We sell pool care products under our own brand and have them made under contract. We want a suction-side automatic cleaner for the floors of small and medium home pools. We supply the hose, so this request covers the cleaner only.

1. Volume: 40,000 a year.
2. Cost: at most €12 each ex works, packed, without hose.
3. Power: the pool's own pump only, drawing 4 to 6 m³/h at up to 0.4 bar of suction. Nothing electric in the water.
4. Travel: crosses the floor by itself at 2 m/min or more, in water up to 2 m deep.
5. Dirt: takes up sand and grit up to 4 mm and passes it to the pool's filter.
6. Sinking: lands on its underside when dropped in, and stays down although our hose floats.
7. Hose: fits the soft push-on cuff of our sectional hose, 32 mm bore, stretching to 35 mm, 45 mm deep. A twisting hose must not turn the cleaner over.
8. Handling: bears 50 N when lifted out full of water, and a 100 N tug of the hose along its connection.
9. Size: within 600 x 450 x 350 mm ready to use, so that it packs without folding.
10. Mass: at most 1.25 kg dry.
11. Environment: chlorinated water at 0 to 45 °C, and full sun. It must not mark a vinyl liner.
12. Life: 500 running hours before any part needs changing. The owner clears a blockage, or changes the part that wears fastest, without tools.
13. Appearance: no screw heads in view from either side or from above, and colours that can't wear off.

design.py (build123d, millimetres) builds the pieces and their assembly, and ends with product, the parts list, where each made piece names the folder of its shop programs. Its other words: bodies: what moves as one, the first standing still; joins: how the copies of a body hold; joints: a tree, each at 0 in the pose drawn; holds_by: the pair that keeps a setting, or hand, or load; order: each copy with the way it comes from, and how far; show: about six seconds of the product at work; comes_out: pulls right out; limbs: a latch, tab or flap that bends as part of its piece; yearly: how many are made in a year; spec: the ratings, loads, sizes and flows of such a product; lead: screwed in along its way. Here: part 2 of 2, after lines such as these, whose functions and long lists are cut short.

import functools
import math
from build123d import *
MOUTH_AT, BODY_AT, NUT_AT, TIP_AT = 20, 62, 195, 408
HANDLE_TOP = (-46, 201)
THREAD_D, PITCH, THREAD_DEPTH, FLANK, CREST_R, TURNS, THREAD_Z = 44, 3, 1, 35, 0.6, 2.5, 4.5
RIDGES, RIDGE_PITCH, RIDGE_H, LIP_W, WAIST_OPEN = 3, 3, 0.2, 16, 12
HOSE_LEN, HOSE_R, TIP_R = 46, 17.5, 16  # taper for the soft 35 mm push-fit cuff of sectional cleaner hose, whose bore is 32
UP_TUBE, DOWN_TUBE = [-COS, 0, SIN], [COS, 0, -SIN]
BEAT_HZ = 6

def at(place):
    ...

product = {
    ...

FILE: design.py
    # To clear or change the diaphragm, by hand: undo the nut, lift off the outer pipe, and draw the cartridge straight out by the inner pipe.
    # Push that pipe down out of the cartridge, slide the ring up, and pull off the cuff. Nothing is turned; the ports show that the waist lies flat.
    "order": [
        {"put": ["Frame-1"]},
        {"put": ["Ballast-1"], "from": [0, -1, 0], "travel": 30},
        {"put": ["Right ballast cover-1", "Right float cover-1"], "from": [0, 1, 0], "travel": 30},
        {"put": ["Float-1"], "from": [0, -1, 0], "travel": 30},
        {"put": ["Left ballast cover-1", "Left float cover-1"], "from": [0, -1, 0], "travel": 30},
        {"group": "body", "steps": [
            {"put": ["Body tube-1"]},
            {"put": ["Lower cone-1"], "from": DOWN_TUBE, "travel": 25},
        ]},
        {"put": ["@body"], "from": UP_TUBE, "travel": 215},
        {"put": ["Screw-1", "Screw-2"], "from": DOWN_TUBE, "travel": 70},
        {"group": "valve", "steps": [
            {"put": ["Inner pipe-1"]},
            {"put": ["Diaphragm-1"], "from": DOWN_TUBE, "travel": 20},
            {"put": ["Retaining ring-1"], "from": UP_TUBE, "travel": 240},
            {"put": ["Cartridge-1"], "from": UP_TUBE, "travel": 360},
        ]},
        {"put": ["@valve"], "from": UP_TUBE, "travel": 180},
        {"put": ["O-ring-1"], "from": UP_TUBE, "travel": 205},
        {"put": ["Thrust washer-1"], "from": UP_TUBE, "travel": 190},
        {"put": ["Outer pipe-1"], "from": UP_TUBE, "travel": 200},
        {"put": ["Hand nut-1"], "path": [[15 * v for v in UP_TUBE], [205 * v for v in UP_TUBE]], "lead": PITCH, "at": at(NUT_AT)},
        {"put": ["Foot pad-1"], "from": [0, 0, -1], "travel": 20},
        {"put": ["Disc-1"], "from": [0, 0, -1], "travel": 30},
    ],
    # There is no motor, board or cable: the pool's pump draws 4 to 6 m3/h through the pipe.
    # Each beat jolts the cleaner 7 to 10 mm along the floor, which drags the disc round while the hose turns the swivel.
    "show": [
        {"move": move, "seconds": 0.5 / BEAT_HZ, "steady": True}
        for beat in range(1, 6 * BEAT_HZ + 1)
        for move in ({"upper lip": WAIST_OPEN, "lower lip": WAIST_OPEN}, {"upper lip": 0, "lower lip": 0, "disc": 10 * beat, "swivel": 10 * beat})
    ],
    "spec": {
        "grams": 1100,
        "size": [520, 400, 320],
        "depth_m": 2,
        "use": "swimming pool, outdoor, wet",
        "celsius": [0, 45],
        # The 0.4 bar is suction, not pressure, and the waist never shuts tight at rest
        "flows": [{"of": "water", "bar": 0.4, "in": at(MOUTH_AT), "out": at(TIP_AT - 2), "open": {"upper lip": WAIST_OPEN, "lower lip": WAIST_OPEN}}],
        "loads": [
            {"on": "Frame-1", "newtons": 50, "way": [0, 0, 1], "at": [HANDLE_TOP[0], 0, HANDLE_TOP[1] - 10]},  # lifted out full of water
            {"on": "Outer pipe-1", "newtons": 100, "way": UP_TUBE, "at": at(TIP_AT - HOSE_LEN / 2)},  # the hose is tugged
        ],
    },
}
